**Background**

Packing halls fill pallets at several places from one carton line, mostly by hand. An operator of such halls, which runs and repairs its own machines, needs a four-axis palletizing robot arm with a vacuum gripper, travelling on a raised track.

**Goals**

- Payload 185 kg with the gripper, of which 150 kg are cartons.
- Reach 3,143 mm, from the arm's turning axis to the tool's.
- Full speed 140 deg/s for the arm's axes, 305 deg/s for the tool, 1.5 m/s on the track.
- With the tool 1.8 m from the turning axis, the cups work from 0.8 to 3 m above the floor.
- At least 2.4 m of travel in a bay no longer than 5.2 m, to which more bays can be joined.
- Returns to a place within 0.5 mm.
- Any motor can be changed with the arm in place, and any axis zeroed again without measuring instruments.

**Constraints**

- A pallet conveyor crosses under the track: 1.7 m high and 1.6 m wide must stay free. The feet stand in an aisle of 2.4 m.
- The arm goes up in one lift of 1.5 t at most.
- Tools fit ISO 9409-1-125-6-M10.
- Supply: 480 V three-phase, air at 6 bar. Indoors, 5 to 40 °C, carton dust, two shifts a day, behind a fence.
- Protective stops are of category 1 to IEC 60204-1. The load stays held if power or air fails.
- 400 a year. It is a middle-priced machine: cost counts, but so do cheap repairs.
- The maker has turning, milling, gear cutting, sheet-metal, welding and moulding shops, and buys from foundries, forges and drive makers.

# The design

### What the load asks of the shoulder

With the lower arm level, the payload alone asks 185 × 9.81 × 1.22 = 2,214 Nm of the shoulder (J2). With the links' own weight I estimate 5,150 Nm, still to be tested. The forearm drive (J3) needs about 3,050 Nm. These two figures decide where every kilogram may sit.

| Choice | Alternative | Why it loses |
|---|---|---|
| J3 motor on the turret, with a crank and link to the forearm's tail | Motor and reducer at the elbow | J2 would also carry J3's 3,050 Nm, and 87 kg × 9.81 × 1.22 = 1,040 Nm for the drive's own weight; its margin is 5,780 − 5,150 = 630. Leaving out the link and the forearm's tail wins back only part of it |
| Two rods and a rocker keep the tool level | A fifth drive at the wrist | It would hold 185 × 9.81 × 0.255 = 463 Nm all day; a drive of J4's size is rated 360 |
| Aluminium forearm, rocker and wrist | Iron throughout | The forearm alone gains about 90 kg, or 1,080 Nm on J2 |
| Rail pads jacked into line on resin | Milling the welded frame | The frame is 4,620 mm long; our mills take half of that |

No balancing spring is needed, as 5,150 Nm is below J2's rating.

### Three parallelograms

The lower arm is 1,220 mm between pivots and the forearm 1,300. The shoulder sits 390 ahead of the turning axis and the flange 255 ahead of the wrist. With the elbow opened to 164.8 degrees, shoulder and wrist are 2,498 apart, so the reach is 390 + 2,498 + 255 = 3,143 mm.

That angle is hard on the link. Crank and tail are 580 long, but their lever shrinks to 580 × sin 15.2° = 152 mm, and the link pulls 3,050 / 0.152 = 20 kN. A straight link would also hit the crank's hub, which is 350 across. The link is therefore bowed by 144 mm. Its I-section then has about 31 MPa: 25 from 20 kN × 144 mm over 116 cm³, and 6 from the pull.

Elbow and wrist turn on tapered roller bearings of 65 × 100 × 23, the link on 40 × 68 × 19 and the rods on 30 × 55 × 17. All are standard sizes, preloaded by shims or by sleeves faced to length, and each pivot has a grease nipple.

### What each axis has

- **Turning (J1):** 40 Nm × 133.5 × 0.8 gives about 4,200 Nm, with 8,000 peak. Fifteen M16 at 130 kN on a 205 mm radius hold 60 kNm by friction at 0.15.
- **J2:** 40 × 170 × 0.85 = 5,780 Nm, 15,000 peak. Lifting at full speed takes 5,150 × 2.44 = 12.6 kW at the arm. The motor gives 5.5 kW steadily and 18 for seconds, so full-speed lifts must be short.
- **J3:** 4,900 Nm, set by its reducer, against 3,050.
- **Tool (J4):** 360 Nm. A 150 kg layer the size of the gripper has about 10 kg m², and 0.2 s to full speed takes 10 × 5.32 / 0.2 = 266 Nm. The reducer's bearings take 1,760 Nm of tilt, which is 185 kg at 0.97 m.
- **Track:** 7,000 N move 2,295 kg at 3 m/s².

J1, J2, J3 and the track share one motor size, so the operator stocks two sizes in all.

### Track height and passage

The legs are 2,000 mm high, which puts the shoulder 3,014 above the floor. Much lower legs would close the conveyor's passage; more than about 120 mm higher, the cups would miss 0.8 m. Two portals 2,290 apart carry box beams of 200 × 200 × 12.5.

Rails and rack lie against milled shoulders on four pads, each 2,310 long. The pads are jacked into one plane on the anchored frame before 5 mm of resin is poured under them. The end stops are bolted on, so they come off when another bay follows.

### Holding cartons

Eight 110 mm cups hold an estimated 3.2 kN at −0.75 bar. A 150 kg load stopped at 2 m/s² with friction 0.5 asks 150 × 9.81 + 150 × 2 / 0.5 = 2,070 N, a factor of 1.55. There is no clamp behind the cups, so loads over 30 kg are held to 0.5 m/s and lifted only when the vacuum switches agree. For cartons the trade asks a factor of 2, and the brief asks full speed, so the gripper needs a clamp that springs shut under the load; the cups alone then only lift and set down slowly, at 0.5 m/s² at most: 3,200 / (150 × (9.81 + 0.5)) = 2.07, so their pull must be measured. The clamp's weight must be saved elsewhere in the gripper, whose 35 kg are used up; whether that can be done is open. Its valve and switches need further cores, as all eight to the gripper are taken. A sprung touch plate steadies the cartons.

### Pieces and processes at 400 a year

| Pieces | Material | Process and what it asks |
|---|---|---|
| Base, turret, cheek plates, lower arm, crank, link, rods | ductile iron | Sand cast, milled and bored; 1.5° draft; the hollow ones need openings for their cores |
| Forearm, rocker, wrist housing | aluminium A356, T6 | Sand cast, bored |
| Pins, elbow shaft, wrist stubs, tail bush and retainer | alloy steel 42CrMo4 | Turned from heat-treated bar |
| Sleeves, spacers, caps, cable tubes, tool flange | steel C45 | Turned |
| Pinions, centre gears | case-hardening steel 16MnCr5 | Hobbed, hardened, ground |
| Covers, brackets | DC01 and S235 sheet | Laser cut, bent where needed |
| Legs, beams, pads, carriage | mild steel S235 | Sawn or cut; frames welded, seats milled |
| Gripper plates | aluminium 6061-T6 | Laser cut, drilled |

Motors, reducers, gearbox, bearings, seals, rails, rack, energy chain, ejectors and cups are bought.

### Getting cables past the joints

An energy chain feeds the carriage. The harness rises through the hollow J1 reducer, where 630 mm of loose cable take 180 degrees of twist each way: 286 degrees a metre. It leaves past the left cheek, climbs the rear rod behind a guard, enters the elbow shaft's 44 mm bore and runs inside the forearm to an outlet on the wrist. The tool's leads, which wear, plug in there.

### Assembly and repair

The order is legs, frame, pads, rails and carriage; then on the bench base, J1 reducer, turret, J3 with crank, J2 with lower arm, forearm with rocker, link, rear rod, wrist and front rod. The finished arm is hoisted by four M20 rings in its feet onto two locating pins.

Every motor is screwed on from outside. An 8 mm pin through two reamed holes zeroes each axis. Changing the J3 reducer means taking the lower arm off; I accept that, as crank and lower arm must turn on the same axis.

### Check against the brief

| Target | Verdict |
|---|---|
| 185 kg, 150 of cartons | Met by the drives at rest; missed by the cups, whose factor of 1.55 is short of the trade's 2 |
| Reach 3,143 mm | Met |
| Axis speeds | Met up to 30 kg of sealed cartons; J2 and J3 motors run at 3,967 of 4,000 rpm. Missed above 30 kg, where the path is held to 0.5 m/s, and for porous cartons of 30 kg: at full reach J1 swings them at 2.44² × 3.143 = 18.7 m/s², which asks 30 × (9.81 + 18.7 / 0.5) = 1,420 N, and at −0.4 bar the cups hold about 1,700, a factor of 1.2. They need the clamp too |
| Cups 0.8 to 3 m up, at 1.8 m | Met: 0.68 to 3.63 m |
| Travel 2.4 m, bay 5.2 m | Met: 2.74 m in 4.68 m. Joining more bays is missed as drawn: rails and rack end 10 mm short of the frame at both ends, which leaves gaps of 20 mm at a joint. Both must run up to it, with the racks' teeth in step across it |
| Repeats within 0.5 mm | To be tested |
| Motor change, zeroing | Zeroing met, and motor change on J1, J4 and the track. Motor change missed on J2 and J3: the links must be slung first, as the brake leaves with the motor. A forgotten sling drops the arm, so both reducers' input gears need a lock that holds them at any angle, even that of a dead motor, and keeps them in when the shaft is drawn. Over the ratio of 170, 5,150 and 3,050 Nm are 30 and 18 there. The motors' screws must stay covered until the locks are in; room for these between the cheek plates' screws is still to be shown |
| Passage 1.7 × 1.6 m | Met: 1.97 × 1.79 m |
| Aisle 2.4 m | Met: 2.18 m over the feet |
| One lift of 1.5 t | Met by estimate: 1,330 kg |
| Tool face | Met: the flange is turned to the standard's 160 mm, so tools may centre on its rim or in the 80 mm recess; at 164 mm, those for the rim would not go on |
| 480 V, 6 bar air | Met |
| Heat, dust, two shifts | To be tested |
| Category 1 stop; load held on failure | Provided by ramped stops, spring brakes and non-return valves; to be tested. If the brakes drop at 0.5 m/s, I estimate that 150 kg shift 12 mm on the cups. Porous cartons are not held if the air fails, as they leak and each half of the gripper has only 0.9 l of vacuum; the clamp must hold them |
| Middle price, cheap repairs | Not costed; the hours for a J3 reducer, with the lower arm off, must be counted in before release |

The right cheek plate stiffens its cheek through shear, of which I estimate 32 kN at each M16 at 2 m/s². By friction a screw grips 130 × 0.25 = 32.5 kN, which leaves hardly any margin. Twelve hardened dowels of 16 × 60, one beside each screw, therefore take the shear: 32,000 / 201 = 159 MPa in the dowel, and 32,000 / (16 × 30) = 67 MPa on the iron. Plate and cheek are reamed together and stay a pair; each dowel has a thread to draw it out by. The plate's faces must be bare and degreased, and J2's zero checked after the brakes have dropped at full reach.

One more weak spot remains. The turret's left frame and the lower arm's left ear may shrink in casting, so the first castings are radiographed there.

The model that follows doesn't have the gripper's clamp, the input locks, and rails and rack that run up to a joint yet. All three hold up its release.

design.py (build123d, millimetres) builds the pieces and their assembly, and ends with product, the parts list, where each made piece names the folder of its shop programs. Its other words: bodies: what moves as one, the first standing still; joins: how the copies of a body hold; joints: a tree, each at 0 in the pose drawn; stops: copies that meet at the end of a range; loops: pins that close a linkage; couples: gears, screws, belts and cables; springs: their two ends; order: each copy with the way it comes from, and how far; show: about six seconds of the product at work; stands: false if it is held, hung or bolted down; mounted: what a wall, door or bench holds; carries: the load of its use; yearly: how many are made in a year; spec: the ratings, loads, sizes and flows of such a product; drives: what moves each axis; tools: tool points with their payload; unit: two parts of one bought reducer or screw; harnesses: wires and cables with their ends, holds and runs, cut to length. Part 1 of 5:

FILE: design.py
"""Four-axis palletizing robot, 185 kg at 3,143 mm, with its vacuum gripper, on the carriage and one bay of a raised track.

The arm points to -x; rods, rocker and cable run lie on its left, -y. Each link is built about its own first pivot.
"""

import math
from collections import Counter, defaultdict, namedtuple
from functools import cache

from build123d import *


# ---------------------------------------------------------------- axes and pose
SHOULDER = (-390, 650)  # from the J1 axis and the base's mounting face
LOWER_ARM, FOREARM, CRANK = 1220, 1300, 580
REAR_LUG = (495, 270)  # rear rod's pivots, from shoulder and elbow
HORN = (-520, 255)  # front rod's pivots, from elbow and wrist
FLANGE = (-255, -159)  # from the wrist pivot
LEAN, RISE = 15, 0.5  # lower arm back from upright, forearm above level
DRAFT, BLEND, ROOT, SPOT_FACE = 1.5, 8, 3, 2  # of the castings: degrees; radii at bosses and at low steps; depth of the seats for screw heads

# ---------------------------------------------------------------- bought drives and bearings
# Cycloidal reducers: radii of carrier, case and flange; length; the flange's ends; radii of cable way, sun gear and crank circle;
# bolt rings of carrier and case as (radius, thread, angles); ratio; bores of the O-rings on carrier and case
Reducer = namedtuple("Reducer", "carrier body flange length z0 z1 hollow sun cranks inner outer ratio seals kg")
RING_20, RING_12 = tuple(range(0, 360, 18)), tuple(range(15, 360, 30))
TURRET_RING = tuple(group + step for group in (-14, 106, 226) for step in range(-16, 17, 8))
SHOULDER_RING = tuple(range(0, 360, 30))
J1 = Reducer(160, 185, 220, 100, 9, 81, 42, 55, 100, (140, 16, RING_12), (205, 16, TURRET_RING), 35.6, (230, 378), (36, 30, 1.3, 7, 1.1, 4.4))
J2 = Reducer(165, 195, 235, 120, 72, 104, 0, 16, 88, (140, 16, RING_20), (217, 12, SHOULDER_RING), 170, (246,), (32, 44, 1.9, 10, 2, 1.5))
J3 = Reducer(128, 142, 175, 120, 46, 76, 0, 16, 70, (114, 12, RING_20), (160, 12, SHOULDER_RING), 170, (206,), (15, 26, 0.7, 5.4, 1.2, 1.5))
WRIST_RING = tuple(angle for angle in SHOULDER_RING if angle % 180 != 90)
J4 = Reducer(76, 93, 111, 78, 5, 58, 24, 31, 52, (51, 10, RING_12[::2]), (102, 8, WRIST_RING), 36.6, (75, 189), (7.5, 4.2, 0.35, 0.95, 0.17, 1))  # its bearings take 1,760 N m of tilt, 3,530 for moments
# Servo motors: flange, pilot, bolt radius, thread, shaft, its length, key, end thread, body's end, whole length, kg
Motor = namedtuple("Motor", "flange pilot bolts thread shaft reach key end body length kg")
LARGE = Motor(174, 114.3, 100, 12, 35, 79, 10, 10, 268, 318, 29)
SMALL = Motor(130, 110, 72.5, 8, 19, 55, 6, 6, 135, 165, 7.5)
# Spur stages: module, teeth of pinion and centre gear, face width, gear's bore, its bearing (bore, outside, width), screws (radius, thread, length)
Stage = namedtuple("Stage", "module pinion gear width bore bearing screws")
J1_STAGE = Stage(3, 24, 90, 30, 86, (100, 125, 13), (72, 8, 30))
J4_STAGE = Stage(2, 52, 80, 20, 48, (55, 72, 9), (44, 6, 25))
BACKLASH, TIGHT, PILOT_FIT = 0.2, 0.02, 0.06  # TIGHT: of dowels and the ball bearings' inner rings; PILOT_FIT: off the reducers' pilots
SLIDE_FIT, FLOAT, PRESS = 0.02, 1, 0.06  # play of cones and of the ball bearings' outer rings, and these rings' room along the axis; interference of the cable tubes
# Overhung pivots: tapered roller bearing (bore, outside, width), seal (bore, outside), locknut (thread, outside, height),
# radii of eye and pin's head, the eye's width, cap screws (radius, thread, count)
Pivot = namedtuple("Pivot", "bearing seal nut eye head width screws")
LINK_PIVOT = Pivot((40, 68, 19), (48, 62), (35, 52, 8), 62, 26, 60, (48, 6, 6))
ROD_PIVOT = Pivot((30, 55, 17), (36, 47), (25, 38, 7), 46, 20, 56, (36, 5, 4))
LUG, LUG_RADIUS, EYE_GAP, EYE_FLOOR, PIN_HEAD, CAP = 55, 62, 4, 10, 8, 5
MAIN_BEARING, MAIN_SEAL, MAIN_NUT = (65, 100, 23), (75, 90), (60, 80, 11)  # 32013 at elbow and wrist
SEAL, EAR_GAP, EAR_FLOOR, MAIN_CAP, MAIN_CAP_SCREWS = 7, 6, 14, 76, 64
CABLE_BORE, ELBOW_HEAD, STUB_SEAT, STUB_SCREWS = 44, 19, 20, 19
CONE_ABUTMENT, ROCKER_SHOULDER = 72, 8  # what bears on a main cone's small end clears its cage; the web between the rocker's cups
TAIL_LUG, TAIL_BUSH, TAIL_COLLAR, TAIL_PRESS, RETAINER_SPIGOT = 76, 80, (98, 6), 0.08, 15  # the forearm's lug, and the steel bush and retainer in it for the link's pin
DRAW_GAP = 1  # under the tail retainer's spigot and the wrist stubs' feet, so that what lies round them is clamped
SHIM = 0.5  # a pack of 0.1 to 1, picked at assembly to preload the tapered bearings in each eye
MOTOR_CORD, REDUCER_CORD, GROOVE = 3, 2, (0.8, 1.35)  # O-rings; depth and width of their grooves in cords: 20% squeeze, 73% fill
GAUGE_PIN = 8  # passes through two reamed holes across each axis when it stands at zero, for mastering the encoders

# ---------------------------------------------------------------- places across the arm (y)
RIGHT_CHEEK, LEFT_CHEEK, CHEEK_PLATE = (236, 340), (-262, -184), 36
J2_FACE, J3_FACE = RIGHT_CHEEK[1] - CHEEK_PLATE, LEFT_CHEEK[0] + CHEEK_PLATE
ARM_FLANGE, CRANK_FLANGE = J2_FACE - J2.z1, J3_FACE + J3.z1
FRAME_SIDE = -250
LINK_LUG, REAR_LUGS, ROCKER_NOSE, HORN_LUG = -80, -270, -207, -143  # the faces that look toward the eyes
ELBOW_HUB, ELBOW_EARS = (-100, 100), (-186, 166)
WRIST_HUB, WRIST_EARS = (-104, 64), (-193, 146)
ROCKER_HUB = (-260, -192)
LINK_Y, REAR_ROD_Y, FRONT_ROD_Y = (face - EYE_GAP - pivot.width / 2 for face, pivot in ((LINK_LUG, LINK_PIVOT), (REAR_LUGS, ROD_PIVOT), (HORN_LUG, ROD_PIVOT)))
ARM_PARTING, FOREARM_PARTING, ROCKER_PARTING, WRIST_PARTING = 135, -52, -234, -120

# ---------------------------------------------------------------- base, turret and wrist
BASE, BASE_TOP, BASE_FOOT, BASE_CEILING, BASE_REAR, PILOT = (650, 610), 200, 40, 142, 475, 6
J1_FACE = BASE_TOP - PILOT
TURRET_FACE, TURRET_FLOOR, TURRET_ROOF, J1_PAD, J1_GEAR = J1_FACE + J1.z1, 312, 445, 450, 374
J1_MOTOR_ANGLE = 52
WRIST_FACE, WRIST_ROOF, J4_PAD, J4_GEAR = -82, 11, 15, -40
J4_FACE = WRIST_FACE - J4.z1
THIN, THICK, HEAVY, PANEL = 1.9, 3.04, 4.76, 6.35  # sheet
EDGE_BREAK, FLAME_BREAK, BRUSHED = 0.5, 1, 0.3  # broken edges: routed on laser-cut and on flame-cut plate; brushed on sheet and the track's steel
HOOD_ANGLE, HOOD_TOP, COVER_GAP, GUARD_GAP, GUARD_RISE, ROD_SHANK = 45, -405, 75, 30, 60, (50, 36)
FOREARM_WINDOWS = (-480, -760, -1040)

# ---------------------------------------------------------------- gripper
TOOL_CIRCLE, TOOL_PILOT = 62.5, 80  # ISO 9409-1-125-6-M10
TOWER, TOWER_HEIGHT, TOP_PLATE, PLATE, TOUCH_PLATE = (340, 260), 535, 19.05, 12.7, 9.53
DECK, TOUCH_GAP, TOUCH_TRAVEL, CUP_REACH = (760, 430), 70, 20, 95
CUPS = [(x, y) for y in (-130, 130) for x in (-290, -70, 70, 290)]
GUIDES = [(x, y) for y in (-197, 197) for x in (-362, 362)]
GUIDE_BUSH, GUIDE_FLANGE, GUIDE_WASHER = (13, 15, 9), (22, 1), 2  # bore, outside, length: short and 1 mm loose, so that the touch plate tilts without wedging
RUN_OUT = 2  # of the guide rods' threads

# ---------------------------------------------------------------- track
TRACK, BEAM, BEAM_Y = (-2095, 2525), (200, 200, 12.5), 420  # one bay of the run, with end stops in place of the next bays and their fishplates
BEAM_FLANGE, RAIL_PAD, RAIL_SEAT, SPLICE = (250, 25), (150, 32), 6, 31.75
BEARER, BEARERS = (300, 30), (-1800, 215, 2230)  # they tie the beams and carry the chain's trays
LEGS, LEG_TUBE, LEG_SPAN, POST_Y, HEAD_PLATE, GUSSET = (-920, 1370), (300, 300, 12.5), 2000, 840, (340, 50), 300
LEG_TOP, FOOT = 2000, (500, 25.4)  # height above the floor, and the feet
RAIL, RAIL_Y, RAIL_PITCH, GUIDE_HEIGHT, BLOCKS = (45, 38), 450, 105, 60, (-270, 490, 1030)
BLOCK_WIDTH, BLOCK_POCKET, POCKET_CORNER = 120, (150, 126, 3), 10  # the blocks' seats under the carriage
CARRIAGE, CARRIAGE_WIDTH, CARRIAGE_PLATE = (-375, 1115), 1250, 50.8
CHOCK = 5  # resin poured under the aligned rail pads, as no mill takes the whole frame
RAIL_BED = LEG_TOP + BEAM_FLANGE[1] + BEAM[1] + CHOCK + RAIL_PAD[1] - RAIL_SEAT
CARRIAGE_TOP = RAIL_BED + GUIDE_HEIGHT - BLOCK_POCKET[2] + CARRIAGE_PLATE
TRACK_DRIVE, RACK_MODULE, RACK_PINION, RACK_BACK = (760, 296), 4, 24, 35
GEARBOX, GEARBOX_PILOT, GEARBOX_HOLE, GEARBOX_RATIO = 130, 120, 112, 10  # GEARBOX_HOLE: as flame cut
GEARBOX_FLANGE, MESH_TRAVEL, MESH_BLOCK = 236, 0.6, (70, 25, 20)  # the gearbox slides so far each way, and a screw in the block sets the pinion's backlash
RACK_LINE = TRACK_DRIVE[1] + RACK_MODULE * RACK_PINION / 2
CHAIN, CHAIN_BAND, CHAIN_Y, CHAIN_ENDS, CHAIN_BEND, CHAIN_PITCH = (310, 64), 14, -20, (BEARERS[0] - 50, 900), 1700, 100
LUBRICATOR, SHOCKS, SHOCK_Y = (810, -490), (-270, 1020), 605
DISTRIBUTOR, GREASE_HOLE = (700, -255), (830, -255)  # under the carriage
HOSE_CLIPS = [(300, -335, 0), (-100, -335, 0), (400, -110, 0), (0, -110, 0), (890, 60, 90), *((x, 290, 90) for x in BLOCKS)]  # x, y, angle

X, Y, Z = Vector(1, 0, 0), Vector(0, 1, 0), Vector(0, 0, 1)
ON_FLOOR = (Align.CENTER, Align.CENTER, Align.MIN)
# Metric threads: pitch, tap drill, clearance hole, counterbore, head, key
Thread = namedtuple("Thread", "pitch drill clear sink head key")
METRIC = {4: Thread(0.7, 3.3, 4.5, 8, 7, 3), 5: Thread(0.8, 4.2, 5.5, 10, 8.5, 4), 6: Thread(1, 5, 6.6, 11, 10, 5), 8: Thread(1.25, 6.8, 9, 15, 13, 6),
          10: Thread(1.5, 8.5, 11, 18, 16, 8), 12: Thread(1.75, 10.2, 13.5, 20, 18, 10), 16: Thread(2, 14, 17.5, 26, 24, 14), 20: Thread(2.5, 17.5, 22, 36, 30, 17)}


# ================================================================ sketching and feature helpers
def polar(radius, angle, centre=(0, 0)):
    return centre[0] + radius * math.cos(math.radians(angle)), centre[1] + radius * math.sin(math.radians(angle))


def ring(radius, angles, centre=(0, 0)):
    return [polar(radius, angle, centre) for angle in angles]


def evenly(count):
    return [(k + 0.5) * 360 / count for k in range(count)]


def side(y):
    """The plane of a side view at y: its sketch has x to the rear and z up, and its normal points to the left."""
    return Plane.XZ.offset(-y)


def at_y(points, y):
    return [Vector(x, y, z) for x, z in points]


def at_z(points, z):
    return [Vector(x, y, z) for x, y in points]


def axis_at(point, way):
    """A place whose z points along way."""
    return Plane(point, x_dir=X if abs(Vector(way).X) < 1e-6 else Y, z_dir=way).location


def outline(*corners):
    """A polygon of corners (x, y) or (x, y, radius), anticlockwise."""
    with BuildSketch() as sketch:
        Polygon(*[corner[:2] for corner in corners], align=None)
        for x, y, radius in (corner for corner in corners if len(corner) == 3):
            fillet(sketch.vertices().sort_by_distance((x, y, 0))[0], radius)
    return sketch.sketch


def tangent_normal(a, b):
    """The direction in which the tangent from circle a to circle b faces."""
    return math.degrees(math.atan2(b[1] - a[1], b[0] - a[0]) - math.acos((a[2] - b[2]) / math.dist(a[:2], b[:2])))


def belt(circles, inset=0):
    """Tangents and arcs round circles (x, y, radius), anticlockwise; a negative radius is a hollow curve."""
    circles = [(x, y, r - inset) for x, y, r in circles]
    pairs = list(zip(circles, circles[1:] + circles[:1]))
    normals = [tangent_normal(a, b) for a, b in pairs]
    with BuildSketch() as sketch:
        with BuildLine():
            for k, (a, b) in enumerate(pairs):
                arrive, leave = normals[k - 1], normals[k]
                turn = (leave - arrive) % 360 - 360 * (a[2] < 0)
                ThreePointArc(*(polar(a[2], arrive + turn * part, a) for part in (0, 0.5, 1)))
                Line(polar(a[2], leave, a), polar(b[2], leave, b))
        make_face()
    return sketch.sketch


def disc(radius, centre=(0, 0)):
    with BuildSketch() as sketch, Locations(centre):
        Circle(radius)
    return sketch.sketch


def pad(x0, x1, y0, y1, radius):
    with BuildSketch() as sketch, Locations(((x0 + x1) / 2, (y0 + y1) / 2)):
        RectangleRounded(x1 - x0, y1 - y0, radius)
    return sketch.sketch


def drafted(sketch, z0, z1, parting, edge=0):
    """A sketch drawn out from the parting to z0 and z1 with a casting's draft; edge rounds the ends."""
    with BuildPart() as body:
        for end in {z0, z1} - {parting}:
            with BuildPart(mode=Mode.PRIVATE) as half:
                extrude(sketch, abs(end - parting), taper=DRAFT)
                if edge:
                    fillet(half.edges().group_by(Axis.Z)[-1], edge)
            add((half.part if end > parting else half.part.mirror(Plane.XY)).moved(Pos(0, 0, parting)))
    return body.part


def slab(sketch, y0, y1, parting, edge=0):
    """The same for a side view, drawn out along y."""
    return drafted(sketch, -y1, -y0, -parting, edge).rotate(Axis.X, 90)


def limb(profile, plan, edge):
    """A drafted side view, cut to a plan view, with its edges rounded."""
    with BuildPart() as body:
        add(profile)
        extrude(plan, 1500, both=True, mode=Mode.INTERSECT)
        fillet(body.edges(Select.NEW), edge)
    return body.part


def turned(*profile):
    """A profile of (radius, z) points, revolved about z."""
    with BuildPart() as body:
        with BuildSketch(Plane.XZ):
            Polygon(*profile, align=None)
        revolve(axis=Axis.Z)
    return body.part


def solid_of(profile, bore=0):
    return turned((bore / 2, profile[0][1]), *profile, (bore / 2, profile[-1][1]))


def bush(bore, outside, z0, z1, edge=0.5):
    """A ring, or a plug if it has no bore, with its edges broken."""
    a, b = bore / 2, outside / 2
    inner = [(a + edge, z1), (a, z1 - edge), (a, z0 + edge), (a + edge, z0)] if bore else [(0, z1), (0, z0)]
    return turned((b - edge, z0), (b, z0 + edge), (b, z1 - edge), (b - edge, z1), *inner)


# A machined hole. kind: drill, tooling, ream, sink (flat bottom), tap (blind), through (tapped through), seat (bored, with a lead-in).
# It starts at a point on the face and goes along way.
Cut = namedtuple("Cut", "kind at way d depth")
LEAD_IN = 0.5


def holes(kind, points, way, d, depth):
    return [Cut(kind, Vector(point), Vector(way), d, depth) for point in points]


def screw_holes(points, way, thread, depth, sink=0):
    return holes("drill", points, way, METRIC[thread].clear, depth) + holes("sink", points if sink else [], way, METRIC[thread].sink, sink)


def tooling(points, way, depth):
    """Holes for the screws that hold a casting on the machine's table"""
    return holes("tooling", points, way, 8, depth)


def pin_holes(points, way, d, depth):
    return holes("ream", points, way, d, depth) + holes("seat", points, way, d, 3)


def gauge_hole(point, way, depth):
    return holes("ream", [point], way, GAUGE_PIN, depth)


def grease_way(seat, way, depth):
    """A flush nipple's recess and thread, and the passage behind it"""
    mouth = [seat - way * 4]
    return holes("drill", mouth, way, 12, 3) + holes("tap", mouth, way, 6, 12) + holes("drill", mouth, way, 4, depth)


def drilled_depth(cut):
    """How far the drill's full diameter goes."""
    return cut.depth + (3 * METRIC[cut.d].pitch if cut.kind in ("tap", "through") else 0)


@cache
def cutter(kind, d, depth):
    r, above = d / 2, 3
    if kind == "seat":
        return turned((0, 0), (r + LEAD_IN, 0), (r, LEAD_IN), (r, depth), (0, depth))
    if kind == "sink":
        return turned((0, -above), (r, -above), (r, depth), (0, depth))
    core = METRIC[d].drill / 2 if kind in ("tap", "through") else r
    deep = drilled_depth(Cut(kind, None, None, d, depth))
    pilot = [(core, depth), (core, deep)] if deep > depth else []
    return turned((0, -above), (r, -above), (r, depth), *pilot, (0, deep + 0.6 * core))


def machined(cuts):
    """What the tools take out."""
    return [axis_at(cut.at, cut.way) * cutter(cut.kind, cut.d, cut.depth) for cut in cuts]


# A sheet piece: its flat, thickness, and bends (from, to, angle) whose flap lies left of the line; inside radius of one thickness
Blank = namedtuple("Blank", "flat thickness bends")
K_FACTOR = 0.38


def allowance(thickness, angle=90):
    return math.radians(abs(angle)) * thickness * (1 + K_FACTOR)


def folded(blank):
    t, lines = blank.thickness, []
    with BuildSketch() as panels:
        add(blank.flat)
        for start, end, angle in blank.bends:
            line, length = Plane((Vector(start) + Vector(end)) / 2, x_dir=Vector(end) - Vector(start), z_dir=Z).location, math.dist(start, end)
            lines.append((line, length, angle))
            with Locations(line):
                Rectangle(length, allowance(t, angle), mode=Mode.SUBTRACT)
    faces, places = panels.faces(), defaultdict(Location)
    with BuildPart() as sheet:
        for line, length, angle in lines:
            half, centre = allowance(t, angle) / 2, 2 * t if angle > 0 else -t
            fixed, flap = (next(k for k, face in enumerate(faces) if face.is_inside((line * Pos(0, way * (half + 0.1))).position)) for way in (-1, 1))
            hinge = places[fixed] * line * Pos(0, -half, centre)
            places[flap] = hinge * Rot(angle, 0, 0) * Pos(0, -half, -centre) * line.inverse()
            edge = Pos(0, 0, t / 2 - centre) * Face.make_rect(length, t, Plane.XZ)
            add(hinge * Solid.revolve(edge, abs(angle), Axis.X if angle > 0 else -Axis.X))
        for k, face in enumerate(faces):
            add(places[k] * Solid.extrude(face, Z * t))
    return sheet.part


def brushed(blank):
    """A sheet with the cut edges of both its faces broken."""
    with BuildPart() as sheet:
        add(folded(blank))
        skins = [face for face in sheet.faces() if 2 * face.area > blank.thickness * face.outer_wire().length]
        borders = Counter(edge for face in skins for edge in face.edges())
        chamfer([edge for edge, faces in borders.items() if faces == 1], BRUSHED)
    return sheet.part


def motor_holes(motor, centre=(0, 0)):
    return ring(motor.bolts, evenly(4), centre)


def centres(stage):
    return stage.module * (stage.pinion + stage.gear) / 2


def lug_cuts(pivot, centre, face, toward):
    """A pin's seat, and the recess for its head. toward: the side on which the eye hangs."""
    back = at_y([centre], face - toward * LUG)
    return holes("seat", back, Y * toward, 2 * pivot.head + 1, PIN_HEAD) + holes("seat", [back[0] + Y * toward * PIN_HEAD], Y * toward, pivot.bearing[0], LUG - PIN_HEAD)


def cap_screws(pivot, centre=(0, 0)):
    return ring(pivot.screws[0], evenly(pivot.screws[2]), centre)


def eye_cuts(pivot, centre, toward):
    """Seats of two bearings and a seal in an eye, from the side of its cap."""
    face, deep = toward * pivot.width / 2, pivot.width - EYE_FLOOR
    return (holes("seat", at_y([centre], face), -Y * toward, pivot.bearing[1], deep) + holes("seat", at_y([centre], face - toward * deep), -Y * toward, pivot.seal[1], EYE_FLOOR - 3)
            + holes("seat", at_y([centre], -face), Y * toward, pivot.seal[1], 4) + holes("tap", at_y(cap_screws(pivot, centre), face), -Y * toward, pivot.screws[1], 13))


def ear_cuts(centre, face, hub, capped=True):
    """Seats of a main bearing and its seal in a fork's ear, from outside."""
    toward = math.copysign(1, face - hub)
    floor = hub + toward * (EAR_GAP + EAR_FLOOR)
    return (holes("seat", at_y([centre], face), -Y * toward, MAIN_BEARING[1], abs(face - floor)) + holes("seat", at_y([centre], floor), -Y * toward, MAIN_SEAL[1], EAR_FLOOR)
            + holes("tap", at_y(ring(MAIN_CAP_SCREWS, evenly(6) if capped else [], centre), face), -Y * toward, 6, 13))


def gear_room_cuts(stage, centre, gear, tube, roof):
    """Seats of a centre gear's bearing and of the cable tube's seal, from below"""
    z, cuts = gear + stage.width + 6, []
    for d, depth in ((stage.bearing[1] + SLIDE_FIT, stage.bearing[2] - 2 + FLOAT), (stage.bearing[1] - 8, 3), (tube + 15, SEAL)):
        cuts += holes("seat", at_z([centre], z), Z, d, depth)
        z += depth
    return cuts + holes("seat", at_z([centre], z), Z, tube + 4, roof - z)


J1_MOTOR = polar(centres(J1_STAGE), J1_MOTOR_ANGLE)
J4_AXIS, J4_MOTOR = (FLANGE[0], 0), (FLANGE[0], centres(J4_STAGE))
J1_TUBE, J4_TUBE = 80, 45
LUG_AT = (SHOULDER[0] + REAR_LUG[0], SHOULDER[1] + REAR_LUG[1])
ELBOW, TAIL, NOSE = (0, LOWER_ARM), (CRANK, 0), (-FOREARM, 0)
J1_ZERO, J2_ZERO, J3_ZERO, J4_ZERO = polar(260, 33), polar(260, 345), (230, 62), (-100, -66)  # the gauge pin's places, from each axis

# ================================================================ base
BASE_BOLTS = [(sx * x, sy * y) for sx in (-1, 1) for sy in (-1, 1) for x, y in ((292, 238), (246, 276))]
# Four M20 in the feet take swivel hoist rings of 2 t each; a spreader leads the slings past the turret
LIFTING_POINTS, HOIST_SEAT = [(sx * 288, sy * 276) for sx in (-1, 1) for sy in (-1, 1)], 42
# Locating pins to DIN 6321, one round and one diamond: head (diameter, length), shank, nose of 15 degrees and the diamond's land
BASE_PINS, LOCATOR_HEAD, LOCATOR_SHANK, LOCATOR_NOSE, LOCATOR_LAND = [(-250, -236), (250, 236)], (20, 25), (12, 18), 9, 5
WAIST_INSET, RATING_PLATE, RATING_PLATE_AT = 4, (64, 40), (-60, 78)
PANEL_SCREWS = [(y, z) for y in (-205, 0, 205) for z in (16, 132)]
BASE_BRACKET, AIR_UNIT, BASE_EARTH = [(190, 52), (230, 52)], [(400, 130), (400, 200)], Vector(455, -60, 150)
STOP_PAD, STOP_SCREWS = BASE_TOP - 3, [(-275, -35), (-275, 35)]  # for the block that limits J1 where a cell asks for less than a full turn
BASE_CUTS = (holes("seat", [(0, 0, BASE_TOP)], -Z, 2 * J1.carrier, PILOT) + holes("seat", [(0, 0, J1_FACE)], -Z, J1_TUBE + 16, 6)
             + holes("seat", [(0, 0, J1_FACE - 6)], -Z, J1_TUBE, J1_FACE - 6 - BASE_CEILING)
             + screw_holes(at_z(ring(J1.inner[0], J1.inner[2]), BASE_CEILING), Z, 16, J1_FACE - BASE_CEILING + 2, 16)
             + screw_holes(at_z(BASE_BOLTS, BASE_FOOT), -Z, 20, BASE_FOOT + 2, SPOT_FACE) + pin_holes(at_z(BASE_PINS, 0), Z, LOCATOR_HEAD[0], LOCATOR_HEAD[1] + 2)
             + holes("sink", at_z(LIFTING_POINTS, BASE_FOOT), -Z, HOIST_SEAT, SPOT_FACE) + holes("through", at_z(LIFTING_POINTS, BASE_FOOT), -Z, 20, BASE_FOOT + 5)
             + holes("tap", [(BASE_REAR, y, z) for y, z in PANEL_SCREWS], -X, 6, 12) + holes("tap", at_z(BASE_BRACKET, BASE_CEILING), Z, 6, 11)
             + holes("tap", at_z(AIR_UNIT, 150), -Z, 6, 13) + holes("tap", [BASE_EARTH], -Z, 8, 13) + holes("tap", at_z(STOP_SCREWS, STOP_PAD), -Z, 16, 26)
             + holes("sink", at_z([J1_ZERO], BASE_TOP - 9), -Z, 15, 6) + gauge_hole((*J1_ZERO, BASE_TOP - 15), -Z, 16))


def base_notch():
    """The V between the ribs that run from the ring to the feet."""
    return Solid.make_loft([Wire.make_polygon(corners) for corners in ([(-85, -238, 186), (0, -306, 136), (85, -238, 186)], [(-140, -232, 205), (0, -350, 160), (140, -232, 205)])], ruled=True)


@cache
def base_body():
    x, y = BASE[0] / 2, BASE[1] / 2
    waist, plinth = (outline(*((way * u, way * v, 30) for way in (1, -1) for u, v in ((x - inset, -end), (x - inset, end), (flank, y - inset), (-flank, y - inset))))
                     for inset, flank, end in ((WAIST_INSET, 175, 170), (6, 190, 184)))
    with BuildPart() as body:
        add(drafted(waist, 0, BASE_TOP - 4, 0))
        add(turned((0, 0), (400, 0), (400, 152), (232, BASE_TOP - 5), (0, BASE_TOP - 5)), mode=Mode.INTERSECT)
        fillet([edge for edge in body.edges(Select.NEW) if edge.center().Z > BASE_FOOT], 10)
        add(drafted(disc(226), 170, BASE_TOP, 170))
        fillet(body.edges(Select.NEW), ROOT)
        add(drafted(pad(-x, x, -y, y, 40), 0, BASE_FOOT, 0, 6))
        fillet(body.edges(Select.NEW), BLEND)
        add(drafted(plinth, 0, 76, 0, 5))
        add(drafted(pad(-312, -238, -65, 65, 10), 160, STOP_PAD, 160, 3))
        add([base_notch(), base_notch().mirror(Plane.XZ)], mode=Mode.SUBTRACT)
        add(drafted(pad(x - 8, BASE_REAR + 20, -250, 250, 16), 0, 150, 0, 8))  # connector box
        add(drafted(pad(250, x + 40, -195, 195, 16), 0, 146, 0))
        split(bisect_by=Plane.YZ.offset(BASE_REAR), keep=Keep.BOTTOM)
    return body.part


@cache
def base_room():
    """Open underneath, and to the connector panel"""
    with BuildPart() as room:
        add(drafted(outline((298, -158, 30), (298, 158, 30), (165, 278, 30), (-165, 278, 30), (-298, 158, 30), (-298, -158, 30), (-165, -278, 30), (165, -278, 30)), -10, BASE_CEILING, -10, 15))
        add(drafted(pad(347, BASE_REAR - 20, -228, 228, 16), -10, 128, -10, 8))
        add(drafted(pad(250, 380, -138, 138, 16), -10, 124, -10, 8))
        extrude(Plane.YZ.offset(BASE_REAR - 40) * pad(-190, 190, 30, 118, 12), 50)
    return room.part


def make_base():
    with BuildPart() as base:
        add(base_body())
        add(base_room(), mode=Mode.SUBTRACT)
        add(machined(BASE_CUTS), mode=Mode.SUBTRACT)
    return base.part


# ================================================================ turret
# A cheek: its reducer, radii of ring, bore and the plate's screws, their thread and angles, the ring's outer face, the side it looks to, the angles of the plate's small holes and of its dowels
Cheek = namedtuple("Cheek", "reducer ring bore screws thread angles face toward jacking dowels")
RIGHT = Cheek(J2, 245, 200, 223, 16, RING_12, J2_FACE, 1, tuple(middle + step for middle in range(0, 360, 60) for step in (-5, 5)),
              tuple(middle + step for middle in range(30, 360, 60) for step in (-7.5, 7.5)))  # one beside each screw, clear of the driver's ways
LEFT = Cheek(J3, 195, 145, 166, 12, RING_12, J3_FACE, -1, (7, 97, 187, 277), ())
CHEEK_DOWEL = (16, 60)  # half in the plate and half in the cheek, which are reamed together
LEFT_FRAME = [(*SHOULDER, LEFT.ring - 8), (-360, 500, 150), (-150, 484, 200), (148, 304, 20), (*LUG_AT, LUG_RADIUS - 5), (-50, 885, -55)]
RIGHT_WEB = [(-540, 480), (-498, 353, 50), (-245, 284, 80), (80, 284, 15), (80, 385, 20), (-30, 385, 50), (-170, 600), SHOULDER]  # a full front corner takes the belly's cove
FRAME_WINDOW = [(-185, 432, 25), (22, 432, 25), (18, 708, 40), (-140, 708, 45), (-175, 620, 60)]
FRAME_RIBS = ((-30, 90, 795), (-10, 85, 825))  # on the frame's inner face: from, to, height
# The belly between the cheeks ends in a cross rib, which lies between the lower arm's two dogs; a second rib ties the right web to the gear dome
BELLY = [(-222, 304, 6), (-316, 350, 34), (-331, 394, 12), (-441, 394, 22), (-456, 346, 12), (-222, 283, 6)]
BELLY_GROOVE = [(-425, 290), (-328, 290), (-350, 364, 16), (-412, 364, 16)]  # keeps the rib's walls even
WEB, WEB_COVE, WEB_RIB, WEB_RIB_X = (242, 298), 30, [(70, 305), (260, 305), (260, 540), (192, 462, 60), (70, 425)], (-164, -128)
WEB_PAD, MOTOR_BOSS, MOTOR_FLANGE = (-215, -15, 318, 372), 76, 22
COVER_SCREWS = [(-180, 362), (-40, 362), (90, 366), (121, 590)]
TURRET_BRACKET = [(-88, 12), (-118, 12)]
CLIP_SEATS = [Plane((135, 8, TURRET_ROOF), x_dir=-X, z_dir=Z), Plane((-170, 298, 420), x_dir=-X, z_dir=Y), Plane((-205, FRAME_SIDE, 412), x_dir=X, z_dir=-Y)]
FLOOR_TOOLING, FRAME_TOOLING = ring(260, (-42, -27, -12, 3, 18, 137, 149, 208, 221)), [(-120, 770), (-30, 770), (100, 760), (100, 640), (100, 500)]
STOP_ANGLE, REAR_STOP_ANGLE, STOP_RADIUS, REAR_STOP_RADIUS, BUFFER, LOW_BUFFER = 252, 290, 252, 264, (40, 25), (40, 15)
STOP_WAY, REAR_STOP_WAY = at_y(ring(1, (STOP_ANGLE - 90, REAR_STOP_ANGLE + 90)), 0)
TURRET_BUFFERS = [at_y([polar(STOP_RADIUS, STOP_ANGLE, SHOULDER)], y)[0] - STOP_WAY * BUFFER[1] for y in (30, 80)]
REAR_BUFFERS = [at_y([polar(REAR_STOP_RADIUS, REAR_STOP_ANGLE, SHOULDER)], y)[0] - REAR_STOP_WAY * BUFFER[1] for y in (68, 110)]
TURRET_NIPPLES = at_z([polar(130, 330)], TURRET_ROOF)  # the grease goes in above the gears and leaves by the plug at the reducer's foot
LEVEL_PLUG = Vector(J1_MOTOR[0], J1_MOTOR[1] + MOTOR_BOSS - 2, 368)
SPIGOT, SPIGOT_FIT, CASE_PLAY = 5, 0.3, 1  # CASE_PLAY: of the J2 case in the right cheek, which holds it on centre until the plate is on


def cheek_cuts(cheek, depth):
    """The plate's seat and bolt ring"""
    way = -Y * cheek.toward
    return holes("seat", at_y([SHOULDER], cheek.face), way, 2 * cheek.bore, depth) + holes("tap", at_y(ring(cheek.screws, cheek.angles, SHOULDER), cheek.face), way, cheek.thread, 2 * cheek.thread) + holes(
        "ream", at_y(ring(cheek.screws, cheek.dowels, SHOULDER), cheek.face), way, CHEEK_DOWEL[0] - TIGHT, CHEEK_DOWEL[1] / 2 + 2)


TURRET_SCREW_CUTS = screw_holes(at_z(ring(J1.outer[0], J1.outer[2]), TURRET_FLOOR), -Z, 16, TURRET_FLOOR - TURRET_FACE + 2, SPOT_FACE)
TURRET_CUTS = (cheek_cuts(RIGHT, SPIGOT + 2) + cheek_cuts(LEFT, LEFT_CHEEK[1] - J3_FACE) + lug_cuts(ROD_PIVOT, LUG_AT, REAR_LUGS, -1)
               + holes("seat", at_y([SHOULDER], J2_FACE - SPIGOT - 2), -Y, 2 * J2.body + CASE_PLAY, J2_FACE - SPIGOT - 2 - RIGHT_CHEEK[0])
               + holes("drill", at_y(ring(J2.outer[0], J2.outer[2], SHOULDER), J2_FACE), -Y, 20, J2.z0)  # the driver's way to the J2 case's screws
               + gauge_hole((*J1_ZERO, TURRET_FLOOR), -Z, 35) + holes("tap", REAR_BUFFERS, -REAR_STOP_WAY, 10, 18)
               + gauge_hole(at_y([SHOULDER], 298)[0] + at_y([J2_ZERO], 0)[0], -Y, 58) + gauge_hole(at_y([SHOULDER], FRAME_SIDE)[0] + at_y([J3_ZERO], 0)[0], Y, 57)
               + holes("seat", [(0, 0, TURRET_FACE)], Z, 2 * J1.body, J1.length - J1.z1 + 2) + gear_room_cuts(J1_STAGE, (0, 0), J1_GEAR, J1_TUBE, TURRET_ROOF)
               + holes("seat", at_z([J1_MOTOR], J1_PAD), -Z, LARGE.pilot, 9) + holes("tap", at_z(motor_holes(LARGE, J1_MOTOR), J1_PAD), -Z, LARGE.thread, 20)
               + TURRET_SCREW_CUTS + holes("through", [LEVEL_PLUG + Y], -Y, 10, 28)
               + holes("tap", at_y(COVER_SCREWS, FRAME_SIDE), Y, 6, 12) + holes("tap", at_z(TURRET_BRACKET, TURRET_ROOF), -Z, 6, 11)
               + [Cut("tap", seat.origin, -seat.z_dir, 6, 12) for seat in CLIP_SEATS] + holes("tap", TURRET_BUFFERS, -STOP_WAY, 10, 18) + holes("through", TURRET_NIPPLES, -Z, 10, 39)
               + tooling(at_z(FLOOR_TOOLING, TURRET_FLOOR), -Z, 40) + tooling(at_y(FRAME_TOOLING, FRAME_SIDE), Y, 62))


def lug_flat():
    """The turret stands on it while its reducer face is milled"""
    return slab(pad(0, 200, LUG_AT[1] + 47, 1000, 5), -275, -170, -275)


def belly():
    """It runs into the right web, which carries the whole lower arm, with a wide cove."""
    with BuildPart() as body:
        extrude(side(RIGHT_CHEEK[0]) * pad(-600, -100, 200, 500, 10), 30, dir=Y)
        extrude(side(-215) * outline(*BELLY), WEB[0] + 225, dir=Y)
        fillet(body.edges(Select.NEW), WEB_COVE)
        extrude(side(0) * outline((-150, 490), (-536, 490), (-492, 352, 46), (-222, 281), (-150, 281)), WEB[1], both=True, mode=Mode.INTERSECT)
    return body.part


@cache
def turret_body():
    x, y = J1_MOTOR
    with BuildPart() as body:
        with BuildSketch(mode=Mode.PRIVATE) as floor:
            Circle(280)
            add(pad(-245, 90, -205, 255, 20))
            split(bisect_by=side(-238), keep=Keep.BOTTOM)
            split(bisect_by=Plane.YZ.offset(-240))
            fillet(floor.vertices().group_by(Axis.Y)[0], 30)
        add(drafted(floor.sketch, TURRET_FACE + 4, TURRET_FLOOR, TURRET_FACE + 4))
        add(drafted(disc(226), TURRET_FACE, 290, 290))
        add(Rot(0, 0, J1_MOTOR_ANGLE) * drafted(disc(188), 305, TURRET_ROOF, 305, 16))  # gear dome
        fillet(body.edges(Select.NEW), ROOT)
        add(drafted(disc(MOTOR_BOSS, J1_MOTOR), 300, J1_PAD - 10, 300))
        add(drafted(pad(x - 91, x + 91, y - 91, y + 91, 39), J1_PAD - MOTOR_FLANGE, J1_PAD, J1_PAD - MOTOR_FLANGE))
        add(slab(pad(-90, 90, 242, 300, 10), 252, 292, 270, 5))  # dog for the optional J1 stop, which a full turn leaves off
        stop = Plane(TURRET_BUFFERS[0], x_dir=Y, z_dir=-STOP_WAY)
        add(stop * drafted(pad(-28, 78, -25, 45, 10), 0, 70, 70, 5))
        add(slab(outline(*RIGHT_WEB), *WEB, 270, 10))
        add(slab(pad(*WEB_PAD, 12), WEB[1] - 2, WEB[1] + 3, WEB[1] - 2, 2))
        add(slab(belt(LEFT_FRAME), FRAME_SIDE, -195, -215, 8))
        add(slab(outline(*FRAME_WINDOW), -260, -180, -260), mode=Mode.SUBTRACT)
        add([slab(disc(radius, at), -260, LEFT.face + 4, -260) for radius, at in zip((LEFT.ring + 6, 22, 22), (SHOULDER, *ring(LEFT.ring + 9, (64, 231), SHOULDER)))], mode=Mode.SUBTRACT)  # room for the plate
        add(slab(disc(RIGHT.ring + 1, SHOULDER), RIGHT_CHEEK[0], RIGHT.face, 270))
        fillet(body.edges(Select.NEW), BLEND)
        add(slab(disc(LEFT.ring + 1, SHOULDER), LEFT.face, LEFT_CHEEK[1], -215))
        add(slab(disc(LUG_RADIUS, LUG_AT), REAR_LUGS, -187, -215))
        fillet(body.edges(Select.NEW), ROOT)
        add(belly())
        with BuildPart(mode=Mode.SUBTRACT) as groove:
            extrude(side(-200) * outline(*BELLY_GROOVE), 464, dir=Y)
            fillet([edge for face in groove.faces().filter_by(Axis.Y) for edge in face.edges()], 14)
        with BuildPart() as rib:
            extrude(Plane.YZ.offset(WEB_RIB_X[0]) * outline(*WEB_RIB), WEB_RIB_X[1] - WEB_RIB_X[0])
            fillet([edge for face in rib.faces().filter_by(Axis.X) for edge in face.edges()], 6)
        add(slab(disc(LUG_RADIUS - 18, LUG_AT), REAR_LUGS + LUG, -180, -180), mode=Mode.SUBTRACT)
        add(lug_flat(), mode=Mode.SUBTRACT)
        add(slab(disc(22, Vector(SHOULDER) + J2_ZERO), 243, 297, 270))  # ear for the gauge pin
        seat = (REAR_BUFFERS[0].X, REAR_BUFFERS[0].Z)
        extrude(side(132) * outline((-400, 350), polar(76, REAR_STOP_ANGLE, seat), (*polar(-23, REAR_STOP_ANGLE, seat), 3), (-390, 408, 8)), 88, dir=-Y)  # boss of the rear stop
        for x0, x1, z in FRAME_RIBS:
            extrude(Plane.XY.offset(z) * outline((x0, -200), (x1, -200), (x0 + 25, -168, 8), (x0, -168, 6)), 6, both=True)
    return body.part


@cache
def turret_room():
    """The J1 gear room and the cheeks' bores as cored"""
    with BuildPart() as room:
        add(turned((0, 260), (J1.body - 4, 260), (J1.body - 4, 298), (152, 322), (152, 404), (146, 410), (0, 410)))
        add(Pos(J1_MOTOR) * bush(0, 102, TURRET_FLOOR, J1_PAD + 20, 6))  # cored down to the floor, so that the motor's boss has no heavy foot
        for cheek in (LEFT, RIGHT):
            extrude(side(cheek.face + 10 * cheek.toward) * disc(cheek.reducer.body - 2.5, SHOULDER), cheek.toward * (cheek.reducer.z0 + 12))
    return room.part


def make_turret():
    with BuildPart() as turret:
        add(turret_body())
        add(turret_room(), mode=Mode.SUBTRACT)
        add(machined(TURRET_CUTS), mode=Mode.SUBTRACT)
    return turret.part


def grease_ports(reducer):
    return ring(reducer.seals[0] / 2 - 7, (81, 261))


def plate_ports(cheek):
    """Inside the carrier's O-ring: the inlet below, the vent above."""
    return at_z(grease_ports(cheek.reducer), CHEEK_PLATE)[::cheek.toward]


def plate_jacking(cheek):
    return ring(cheek.screws + 4, cheek.jacking)


def plate_cuts(cheek):
    """A cheek plate lies on z = 0 with its motor above and the reducer's carrier below."""
    (radius, thread, angles), top = cheek.reducer.inner, CHEEK_PLATE
    return (holes("seat", [(0, 0, -SPIGOT)], Z, 2 * cheek.reducer.carrier, SPIGOT) + holes("seat", [(0, 0, top)], -Z, LARGE.pilot, top + 1)
            + holes("tap", at_z(motor_holes(LARGE), top), -Z, LARGE.thread, 20) + screw_holes(at_z(ring(radius, angles), top), -Z, thread, top + 2, thread + 1)
            + screw_holes(at_z(ring(cheek.screws, cheek.angles), top - 5), -Z, cheek.thread, top, cheek.thread - 1)
            + holes("through", plate_ports(cheek), -Z, 10, top + SPIGOT + 4) + holes("drill", at_z(plate_jacking(cheek), top - 5), -Z, 8, top + 2)
            + holes("ream", at_z(ring(cheek.screws, cheek.dowels), top - 5), -Z, CHEEK_DOWEL[0] - TIGHT, top))


def cheek_plate_body(cheek):
    spigot, step, top = cheek.bore - SPIGOT_FIT / 2, cheek.screws - 15, CHEEK_PLATE
    return turned((0, -SPIGOT), (spigot, -SPIGOT), (spigot, 0), (cheek.ring, 0), (cheek.ring - 0.7, top - 9), (cheek.ring - 4, top - 5), (step + 3, top - 5), (step, top), (0, top))


def cheek_plate(cheek):
    with BuildPart() as plate:
        add(cheek_plate_body(cheek))
        add(machined(plate_cuts(cheek)), mode=Mode.SUBTRACT)
    return plate.part


def make_right_cheek_plate():
    return cheek_plate(RIGHT)


def make_left_cheek_plate():
    return cheek_plate(LEFT)


# ================================================================ lower arm
ARM_SIDE = [(0, 0, 178), (140, 300, -100), (336, 700, -300), (-222, 950, 300), (*ELBOW, 80), (222, 860, 400)]
ARM_PLAN = [(-41, -300), (160, -300), (160, 1400), (-180, 1400), (-180, 905, 90), (-41, 765, 120)]
ARM_ROOM_PLAN = [(-31, -300), (150, -300), (150, 1400), (-170, 1400), (-170, 909, 80), (-31, 769, 130)]
ARM_WALL, ARM_WINDOWS, ARM_WINDOW, ARM_MIDDLE, FORK_ROOT = 10, (300, 510, 720), (130, 78), 60, 1010
# The upper one of the rear pair meets the forearm's tail just past full reach
ARM_BUFFERS = [(Vector(-182, y, 905), -X) for y in (-40, 40)] + [(Vector(78, y, z), X) for y, z in ((-20, 950), (15, 865))]
FORK_TOOLING = [(-50, 1110), (20, 1110)]
EAR_NIPPLE, REAR_DOG = Vector(0, -153, LOWER_ARM + 70), (REAR_STOP_ANGLE + 46, REAR_STOP_ANGLE + 66)  # the dog's ends
ARM_TOOLING = tooling([(112, 192, 236), (76, 192, 260)], -Y, 89) + tooling(at_y(FORK_TOOLING, 160), -Y, 56) + tooling(at_y(FORK_TOOLING, -180), Y, 76)
ARM_CUTS = (holes("seat", [(0, ARM_FLANGE, 0)], -Y, 2 * J2.body, J2.length - J2.z1 + 2) + holes("tap", at_y(ring(J2.outer[0], [a + LEAN for a in J2.outer[2]]), ARM_FLANGE), -Y, 12, 26)
            + ear_cuts(ELBOW, ELBOW_EARS[1], ELBOW_HUB[1]) + ear_cuts(ELBOW, ELBOW_EARS[0], ELBOW_HUB[0], capped=False)
            + [Cut("tap", point, -way, 10, 18) for point, way in ARM_BUFFERS] + ARM_TOOLING + grease_way(EAR_NIPPLE, -Z, 26) + gauge_hole(at_y([J2_ZERO], 190)[0], -Y, 16))


def fork_gap(more=0):
    y0, y1 = ELBOW_HUB[0] - EAR_GAP - more, ELBOW_HUB[1] + EAR_GAP + more
    return Solid.extrude(Plane.YZ.offset(-260) * pad(y0, y1, FORK_ROOT - more, 1400, 45 + more).face(), X * 420)


@cache
def lower_arm_body():
    with BuildPart() as body:
        add(limb(slab(belt(ARM_SIDE), -200, 180, ARM_PARTING), Plane.YZ * outline(*ARM_PLAN), 18))
        add(slab(disc(207), -45, 150, ARM_PARTING, 14))  # hub
        fillet(body.edges(Select.NEW), BLEND)
        add(slab(disc(J2.flange + 2), ARM_PARTING, ARM_FLANGE, ARM_PARTING))
        add(slab(outline(polar(190, 150), polar(190, 118), (*polar(262, 128), 8), (*polar(275, 150), 8)), -22, 190, ARM_PARTING, 5))  # meets the buffers 2 degrees past the range
        add(slab(outline((0, 190), (135, 140), (135, 255, 10), (0, 305, 10)), 105, 192, ARM_PARTING, 6))  # pad on the hub's back
        add(slab(disc(76, ELBOW), 150, ELBOW_EARS[1], 150))
        fillet(body.edges(Select.NEW), ROOT)
        add(slab(disc(68, ELBOW), ELBOW_EARS[0], -170, -170))
        fillet(body.edges(Select.NEW), ROOT)
        add(slab(outline(*ring(190, REAR_DOG[::-1]), *((*corner, 4) for corner in ring(REAR_STOP_RADIUS + 22, REAR_DOG))), 48, 190, ARM_PARTING))  # meets the rear buffers 2 degrees past the range
        for point, way in ARM_BUFFERS:
            add(axis_at(point, way) * turned((0, -22), (32, -22), (22, 0), (0, 0)))
        add(fork_gap(), mode=Mode.SUBTRACT)
    return body.part


@cache
def lower_arm_room():
    with BuildPart() as room:
        add(limb(slab(belt(ARM_SIDE, ARM_WALL), -200, 180, ARM_PARTING), Plane.YZ * outline(*ARM_ROOM_PLAN), 9))
        split(bisect_by=Plane.XY.offset(LOWER_ARM - 85), keep=Keep.BOTTOM)
        add(fork_gap(14), mode=Mode.SUBTRACT)
        for point, way in ARM_BUFFERS:
            add(axis_at(point, way) * turned((0, -34), (16, -34), (24, 0), (0, 0)), mode=Mode.SUBTRACT)
        add(slab(disc(J2.body - 3), -35, ARM_FLANGE + 10, ARM_PARTING, 8))
        with BuildSketch(Plane.YZ.offset(-200)), Locations([(ARM_MIDDLE, z) for z in ARM_WINDOWS]):
            SlotOverall(*ARM_WINDOW, rotation=90)
        extrude(amount=270)
    return room.part


def make_lower_arm():
    with BuildPart() as arm:
        add(lower_arm_body())
        add(lower_arm_room(), mode=Mode.SUBTRACT)
        add(machined(ARM_CUTS), mode=Mode.SUBTRACT)
    return arm.part

# ================================================================ crank and bowed link
CRANK_SIDE = [(0, 0, 112), (440, 0, 76), (*TAIL, LUG_RADIUS - 6)]
CRANK_PLAN = [(150, -126), (290, -126, 80), (430, -77, 80), (700, -77), (700, -28), (390, -28, 80), (270, -68, 80), (150, -68)]
CRANK_HUB, CRANK_BUFFER, CRANK_POCKET = -63, Vector(500, -52, -84), (250, 335, -48, 48)
CRANK_TOOLING = [(230, -126, -62), (455, -77, 0)]
CRANK_CUTS = (holes("seat", [(0, CRANK_FLANGE, 0)], Y, 2 * J3.body, J3.length - J3.z1 + 2) + holes("tap", at_y(ring(J3.outer[0], [a + RISE for a in J3.outer[2]]), CRANK_FLANGE), Y, 12, 26)
              + lug_cuts(LINK_PIVOT, TAIL, LINK_LUG, -1) + holes("tap", [CRANK_BUFFER], Z, 10, 18) + tooling(CRANK_TOOLING, Y, 60) + gauge_hole(at_y([J3_ZERO], -126)[0], Y, 60))


@cache
def crank_body():
    with BuildPart() as body:
        add(limb(drafted(outline(*CRANK_PLAN), -120, 120, 0), side(0) * belt(CRANK_SIDE), 9))
        with BuildPart():
            add(side(0) * solid_of([(J3.flange - 12, -CRANK_HUB - 1), (J3.flange, 11 - CRANK_HUB), (J3.flange, -CRANK_FLANGE)]))
            add(drafted(pad(-200, 200, CRANK_FLANGE - 30, CRANK_HUB, 10), -200, 200, 0), mode=Mode.INTERSECT)
        extrude(side(LINK_LUG) * disc(LUG_RADIUS, TAIL), -LUG)
        fillet(body.edges(Select.NEW), BLEND)
        add(Pos(CRANK_BUFFER) * turned((0, 0), (20, 0), (22, 30), (0, 30)))
        fillet(body.edges(Select.NEW), BLEND)
    return body.part


def crank_room():
    return slab(disc(J3.body - 3), CRANK_FLANGE - 10, CRANK_HUB - 20, CRANK_FLANGE - 10, 12)


def crank_pocket():
    return slab(pad(*CRANK_POCKET, 14), -82, -30, -30, 6)


def make_crank():
    with BuildPart() as crank:
        add(crank_body())
        add([crank_room(), crank_pocket()], mode=Mode.SUBTRACT)
        add(machined(CRANK_CUTS), mode=Mode.SUBTRACT)
    return crank.part


LINK_SIDE = [(0, 0, 55), (-88, 300, 300), (-88, LOWER_ARM - 300, 300), (*ELBOW, 55), (-225, LOWER_ARM - 330, -300), (-225, 330, -300)]
LINK_THICKNESS, LINK_WEB, LINK_RIM, LINK_POCKETS = 50, 18, 18, ((100, 590), (630, 1120))
LINK_CUTS = eye_cuts(LINK_PIVOT, (0, 0), -1) + eye_cuts(LINK_PIVOT, ELBOW, -1) + tooling(at_y([(85, 135), (85, LOWER_ARM - 135)], -LINK_WEB / 2), Y, LINK_WEB + 1)


def eyes(pivot, length):
    return [slab(disc(pivot.eye, (0, z)), -pivot.width / 2, pivot.width / 2, 0) for z in (0, length)]


@cache
def bowed_link_body():
    half = LINK_THICKNESS / 2
    with BuildPart() as body:
        add(slab(belt(LINK_SIDE), -half, half, 0, 6))
        for z0, z1 in LINK_POCKETS:
            with BuildSketch(mode=Mode.PRIVATE) as pocket:
                add(belt(LINK_SIDE, LINK_RIM))
                add(pad(-100, 300, z0, z1, 1), mode=Mode.INTERSECT)
                ends = pocket.vertices().group_by(Axis.Y)
                fillet(ends[0] + ends[-1], 16)
            recess = slab(pocket.sketch, LINK_WEB / 2, half + 1, half + 1, 6)
            add([recess, recess.mirror(Plane.XZ)], mode=Mode.SUBTRACT)
        add(eyes(LINK_PIVOT, LOWER_ARM))
        fillet(body.edges(Select.NEW), BLEND)
    return body.part


def make_bowed_link():
    with BuildPart() as link:
        add(bowed_link_body())
        add(machined(LINK_CUTS), mode=Mode.SUBTRACT)
    return link.part


# ================================================================ forearm
FOREARM_SIDE = [(*NOSE, 72), (-1120, 126, 200), (-300, -75, -160), (0, 0, 92), (250, -92, -125), (390, -188, -200), (*TAIL, LUG_RADIUS - 6), (110, -28, 300), (-215, -28, 300), (-1140, 260, -200)]
FOREARM_PLAN = [(-1400, -98), (90, -96, 200), (430, -77, 200), (700, -77), (700, -7), (490, -7, 200), (235, 74, 100), (95, 96, 100), (-300, 96, 400), (-1150, 58, 400), (-1400, 58)]
FOREARM_WALL, FOREARM_WINDOW, FOREARM_MIDDLE, NOSE_GAP = 10, (100, 64), -20, 80
GAP_END, CROSS_WALL, CROSS_HOLE, EAR_TAPER = -1165, 15, 60, 110  # a wall with a hole for the harness ties the nose's ears, and behind it they taper into the side walls
GAP_SIDES, ROOM_END = (FOREARM_MIDDLE - NOSE_GAP / 2, FOREARM_MIDDLE + NOSE_GAP / 2), GAP_END + CROSS_WALL
FOREARM_ROOM_PLAN = [(ROOM_END, GAP_SIDES[0], 30), (ROOM_END + EAR_TAPER, -87.5, 200), (90, -86, 190), (430, -62, 190), (700, -62), (700, -26), (488, -26, 110), (232, 62, 90), (94, 86, 90), (-300, 86, 390),
                     (ROOM_END + EAR_TAPER, 53, 200), (ROOM_END, GAP_SIDES[1], 30)]
STOP_RIB = 345  # from the elbow to the tip of the rib under the tail, whose flank meets its buffer a degree past full reach
ACCESSORY_HOLES, ACCESSORY_PAD, ACCESSORY_FACES = [(x, z) for x in (-80, 80) for z in (115, 235)], (-97, 97, 98, 251), (-96, 99)
NOSE_TOOLING = [(-1225, -35), (-1225, 30)]
FOREARM_TOOLING = (tooling(at_y(NOSE_TOOLING, -98), Y, 56) + tooling(at_y(NOSE_TOOLING, 58), -Y, 42)
                   + tooling([(STOP_RIB - 2, -72, 8)], Y, 66))  # in the tip of the stop rib, clear of the tail's load


def forearm_top(x, rear=FOREARM_SIDE[-2], front=FOREARM_SIDE[-1]):
    """The sloping back of the forearm above x, on its middle line, between two curves of its side."""
    slope = tangent_normal(rear, front) % 360 - 90
    crest = polar(rear[2], 90 + slope, rear)
    return Pos(x, FOREARM_PARTING, crest[1] + (x - crest[0]) * math.tan(math.radians(slope))) * Rot(0, -slope, 0) * Rot(-DRAFT, 0, 0) * Pos(0, FOREARM_MIDDLE - FOREARM_PARTING)


HANGERS, HANGER_SCREWS = [forearm_top(x) for x in FOREARM_WINDOWS[::2]], [(68, -14), (68, 14)]
NOSE_TOP, NOSE_SCREWS = forearm_top(-1205, FOREARM_SIDE[-1], FOREARM_SIDE[0]), [(-22, 52), (-6, 52)]
FOREARM_BOSSES, BOSS_TOP = [(-180, 50), (-5, FOREARM_PARTING)], 280  # on the hump, for equipment; eyes in them lift the bare forearm only
LOCK_ANGLE, LOCK_Y, LOCK_DOG = 310, 72, (7, 5)  # the set screw that clocks and holds the elbow shaft
SHAFT_SLOT, SLOT_ANGLE = (110, 34), LOCK_ANGLE - 180  # the harness leaves the elbow shaft here
BARREL, BARREL_RELIEF, ELBOW_SEAT = 108, 72, 42  # the hub runs from face to face, so that the elbow's locknut clamps solid metal
LOCK_WAY = at_y([polar(1, LOCK_ANGLE)], 0)[0]
LOCK_MOUTH, ON_SLOT = Y * LOCK_Y + LOCK_WAY * 95, Rot(0, -SLOT_ANGLE, 0) * axis_at((0, 0, 0), Y)
FOREARM_CUTS = (FOREARM_TOOLING + holes("seat", at_y([TAIL], LINK_LUG), Y, *TAIL_COLLAR) + holes("seat", at_y([TAIL], LINK_LUG + TAIL_COLLAR[1]), Y, TAIL_BUSH, TAIL_LUG - TAIL_COLLAR[1])
                + holes("seat", at_y([TAIL], LINK_LUG + TAIL_LUG), -Y, TAIL_BUSH, RETAINER_SPIGOT) + holes("tap", [(NOSE_TOP * Pos(point)).position for point in NOSE_SCREWS], -NOSE_TOP.z_axis.direction, 5, 11)
                + holes("drill", [LOCK_MOUTH], -LOCK_WAY, 15, 33) + holes("through", [LOCK_MOUTH], -LOCK_WAY, 10, 67)
                + holes("through", at_z(FOREARM_BOSSES, BOSS_TOP), -Z, 10, 25)
                + holes("through", [(hanger * Pos(point)).position for hanger in HANGERS for point in HANGER_SCREWS], -HANGERS[0].z_axis.direction, 5, 12))
for toward, elbow_face, nose_face, flank in zip((-1, 1), ELBOW_HUB, WRIST_HUB, ACCESSORY_FACES):
    FOREARM_CUTS += (holes("seat", [(0, elbow_face, 0)], -Y * toward, MAIN_BEARING[0], ELBOW_SEAT) + holes("seat", at_y([NOSE], nose_face), -Y * toward, MAIN_BEARING[0], STUB_SEAT)
                     + holes("through", at_y(ring(STUB_SCREWS, evenly(4), NOSE), nose_face - toward * STUB_SEAT), -Y * toward, 10, 28)
                     + holes("through", at_y(ACCESSORY_HOLES, flank), -Y * toward, 10, 17))


def nose_gap():
    return Solid.extrude(Plane.XY.offset(-120) * pad(-1420, GAP_END, *GAP_SIDES, 30).face(), Z * 240)


@cache
def forearm_body():
    with BuildPart() as body:
        add(limb(slab(belt(FOREARM_SIDE), -120, 120, FOREARM_PARTING), outline(*FOREARM_PLAN), 14))
        add(slab(disc(66), *ELBOW_HUB, FOREARM_PARTING))
        fillet(body.edges(Select.NEW), ROOT)
        add(slab(disc(52, NOSE), *WRIST_HUB, FOREARM_PARTING))
        fillet(body.edges(Select.NEW), ROOT)
        add(slab(disc(LUG_RADIUS, TAIL), LINK_LUG, LINK_LUG + TAIL_LUG, FOREARM_PARTING))
        fillet(body.edges(Select.NEW), BLEND)
        add(slab(outline((STOP_RIB - 80, 44), (STOP_RIB, -10, 8), (STOP_RIB + 40, 32)), -72, -8, FOREARM_PARTING, 4))  # rib under the tail
        fillet(body.edges(Select.NEW), BLEND)
        for x, y in FOREARM_BOSSES:  # drawn out to the parting
            add(slab(pad(x - 16, x + 16, BOSS_TOP - 15, BOSS_TOP, 5), FOREARM_PARTING - 16, y + 16, FOREARM_PARTING))
        add(slab(pad(*ACCESSORY_PAD, 14), 90, ACCESSORY_FACES[1], 90, 2))
    return body.part


@cache
def forearm_room():
    with BuildPart() as room:
        add(limb(slab(belt(FOREARM_SIDE, FOREARM_WALL), -120, 120, FOREARM_PARTING), outline(*FOREARM_ROOM_PLAN), 6))
        extrude(outline((GAP_END, -200), (300, -200), (516, -44, 20), (300, 112), (GAP_END, 112)), 400, both=True, mode=Mode.INTERSECT)  # the tail is a box up to its lug
        extrude(side(0) * disc(BARREL / 2), ELBOW_HUB[1], both=True, mode=Mode.SUBTRACT)
        fillet(room.edges(Select.NEW), BLEND)
        add(nose_gap())
        extrude(Plane.YZ.offset(GAP_END) * disc(CROSS_HOLE / 2, (FOREARM_MIDDLE, 0)), 2 * CROSS_WALL, both=True)
        fillet(room.edges(Select.NEW), 5)
        add(axis_at(Y * LOCK_Y, LOCK_WAY) * bush(0, 32, 40, 86), mode=Mode.SUBTRACT)
        add(ON_SLOT * bush(0, BARREL_RELIEF, ELBOW_HUB[0] + ELBOW_SEAT - 1, ELBOW_HUB[1] - ELBOW_SEAT + 1, 2))
        with BuildSketch(Plane(ON_SLOT * Plane.YZ.location)):
            SlotOverall(SHAFT_SLOT[0] + 2, SHAFT_SLOT[1] + 12, rotation=90)
        extrude(amount=BARREL / 2 + 5)
        for x in FOREARM_WINDOWS:
            with BuildSketch(Plane(forearm_top(x)).offset(15)):
                SlotOverall(*FOREARM_WINDOW)
            extrude(amount=-195)
    return room.part


def make_forearm():
    with BuildPart() as forearm:
        add(forearm_body())
        add(forearm_room(), mode=Mode.SUBTRACT)
        add(machined(FOREARM_CUTS), mode=Mode.SUBTRACT)
    return forearm.part
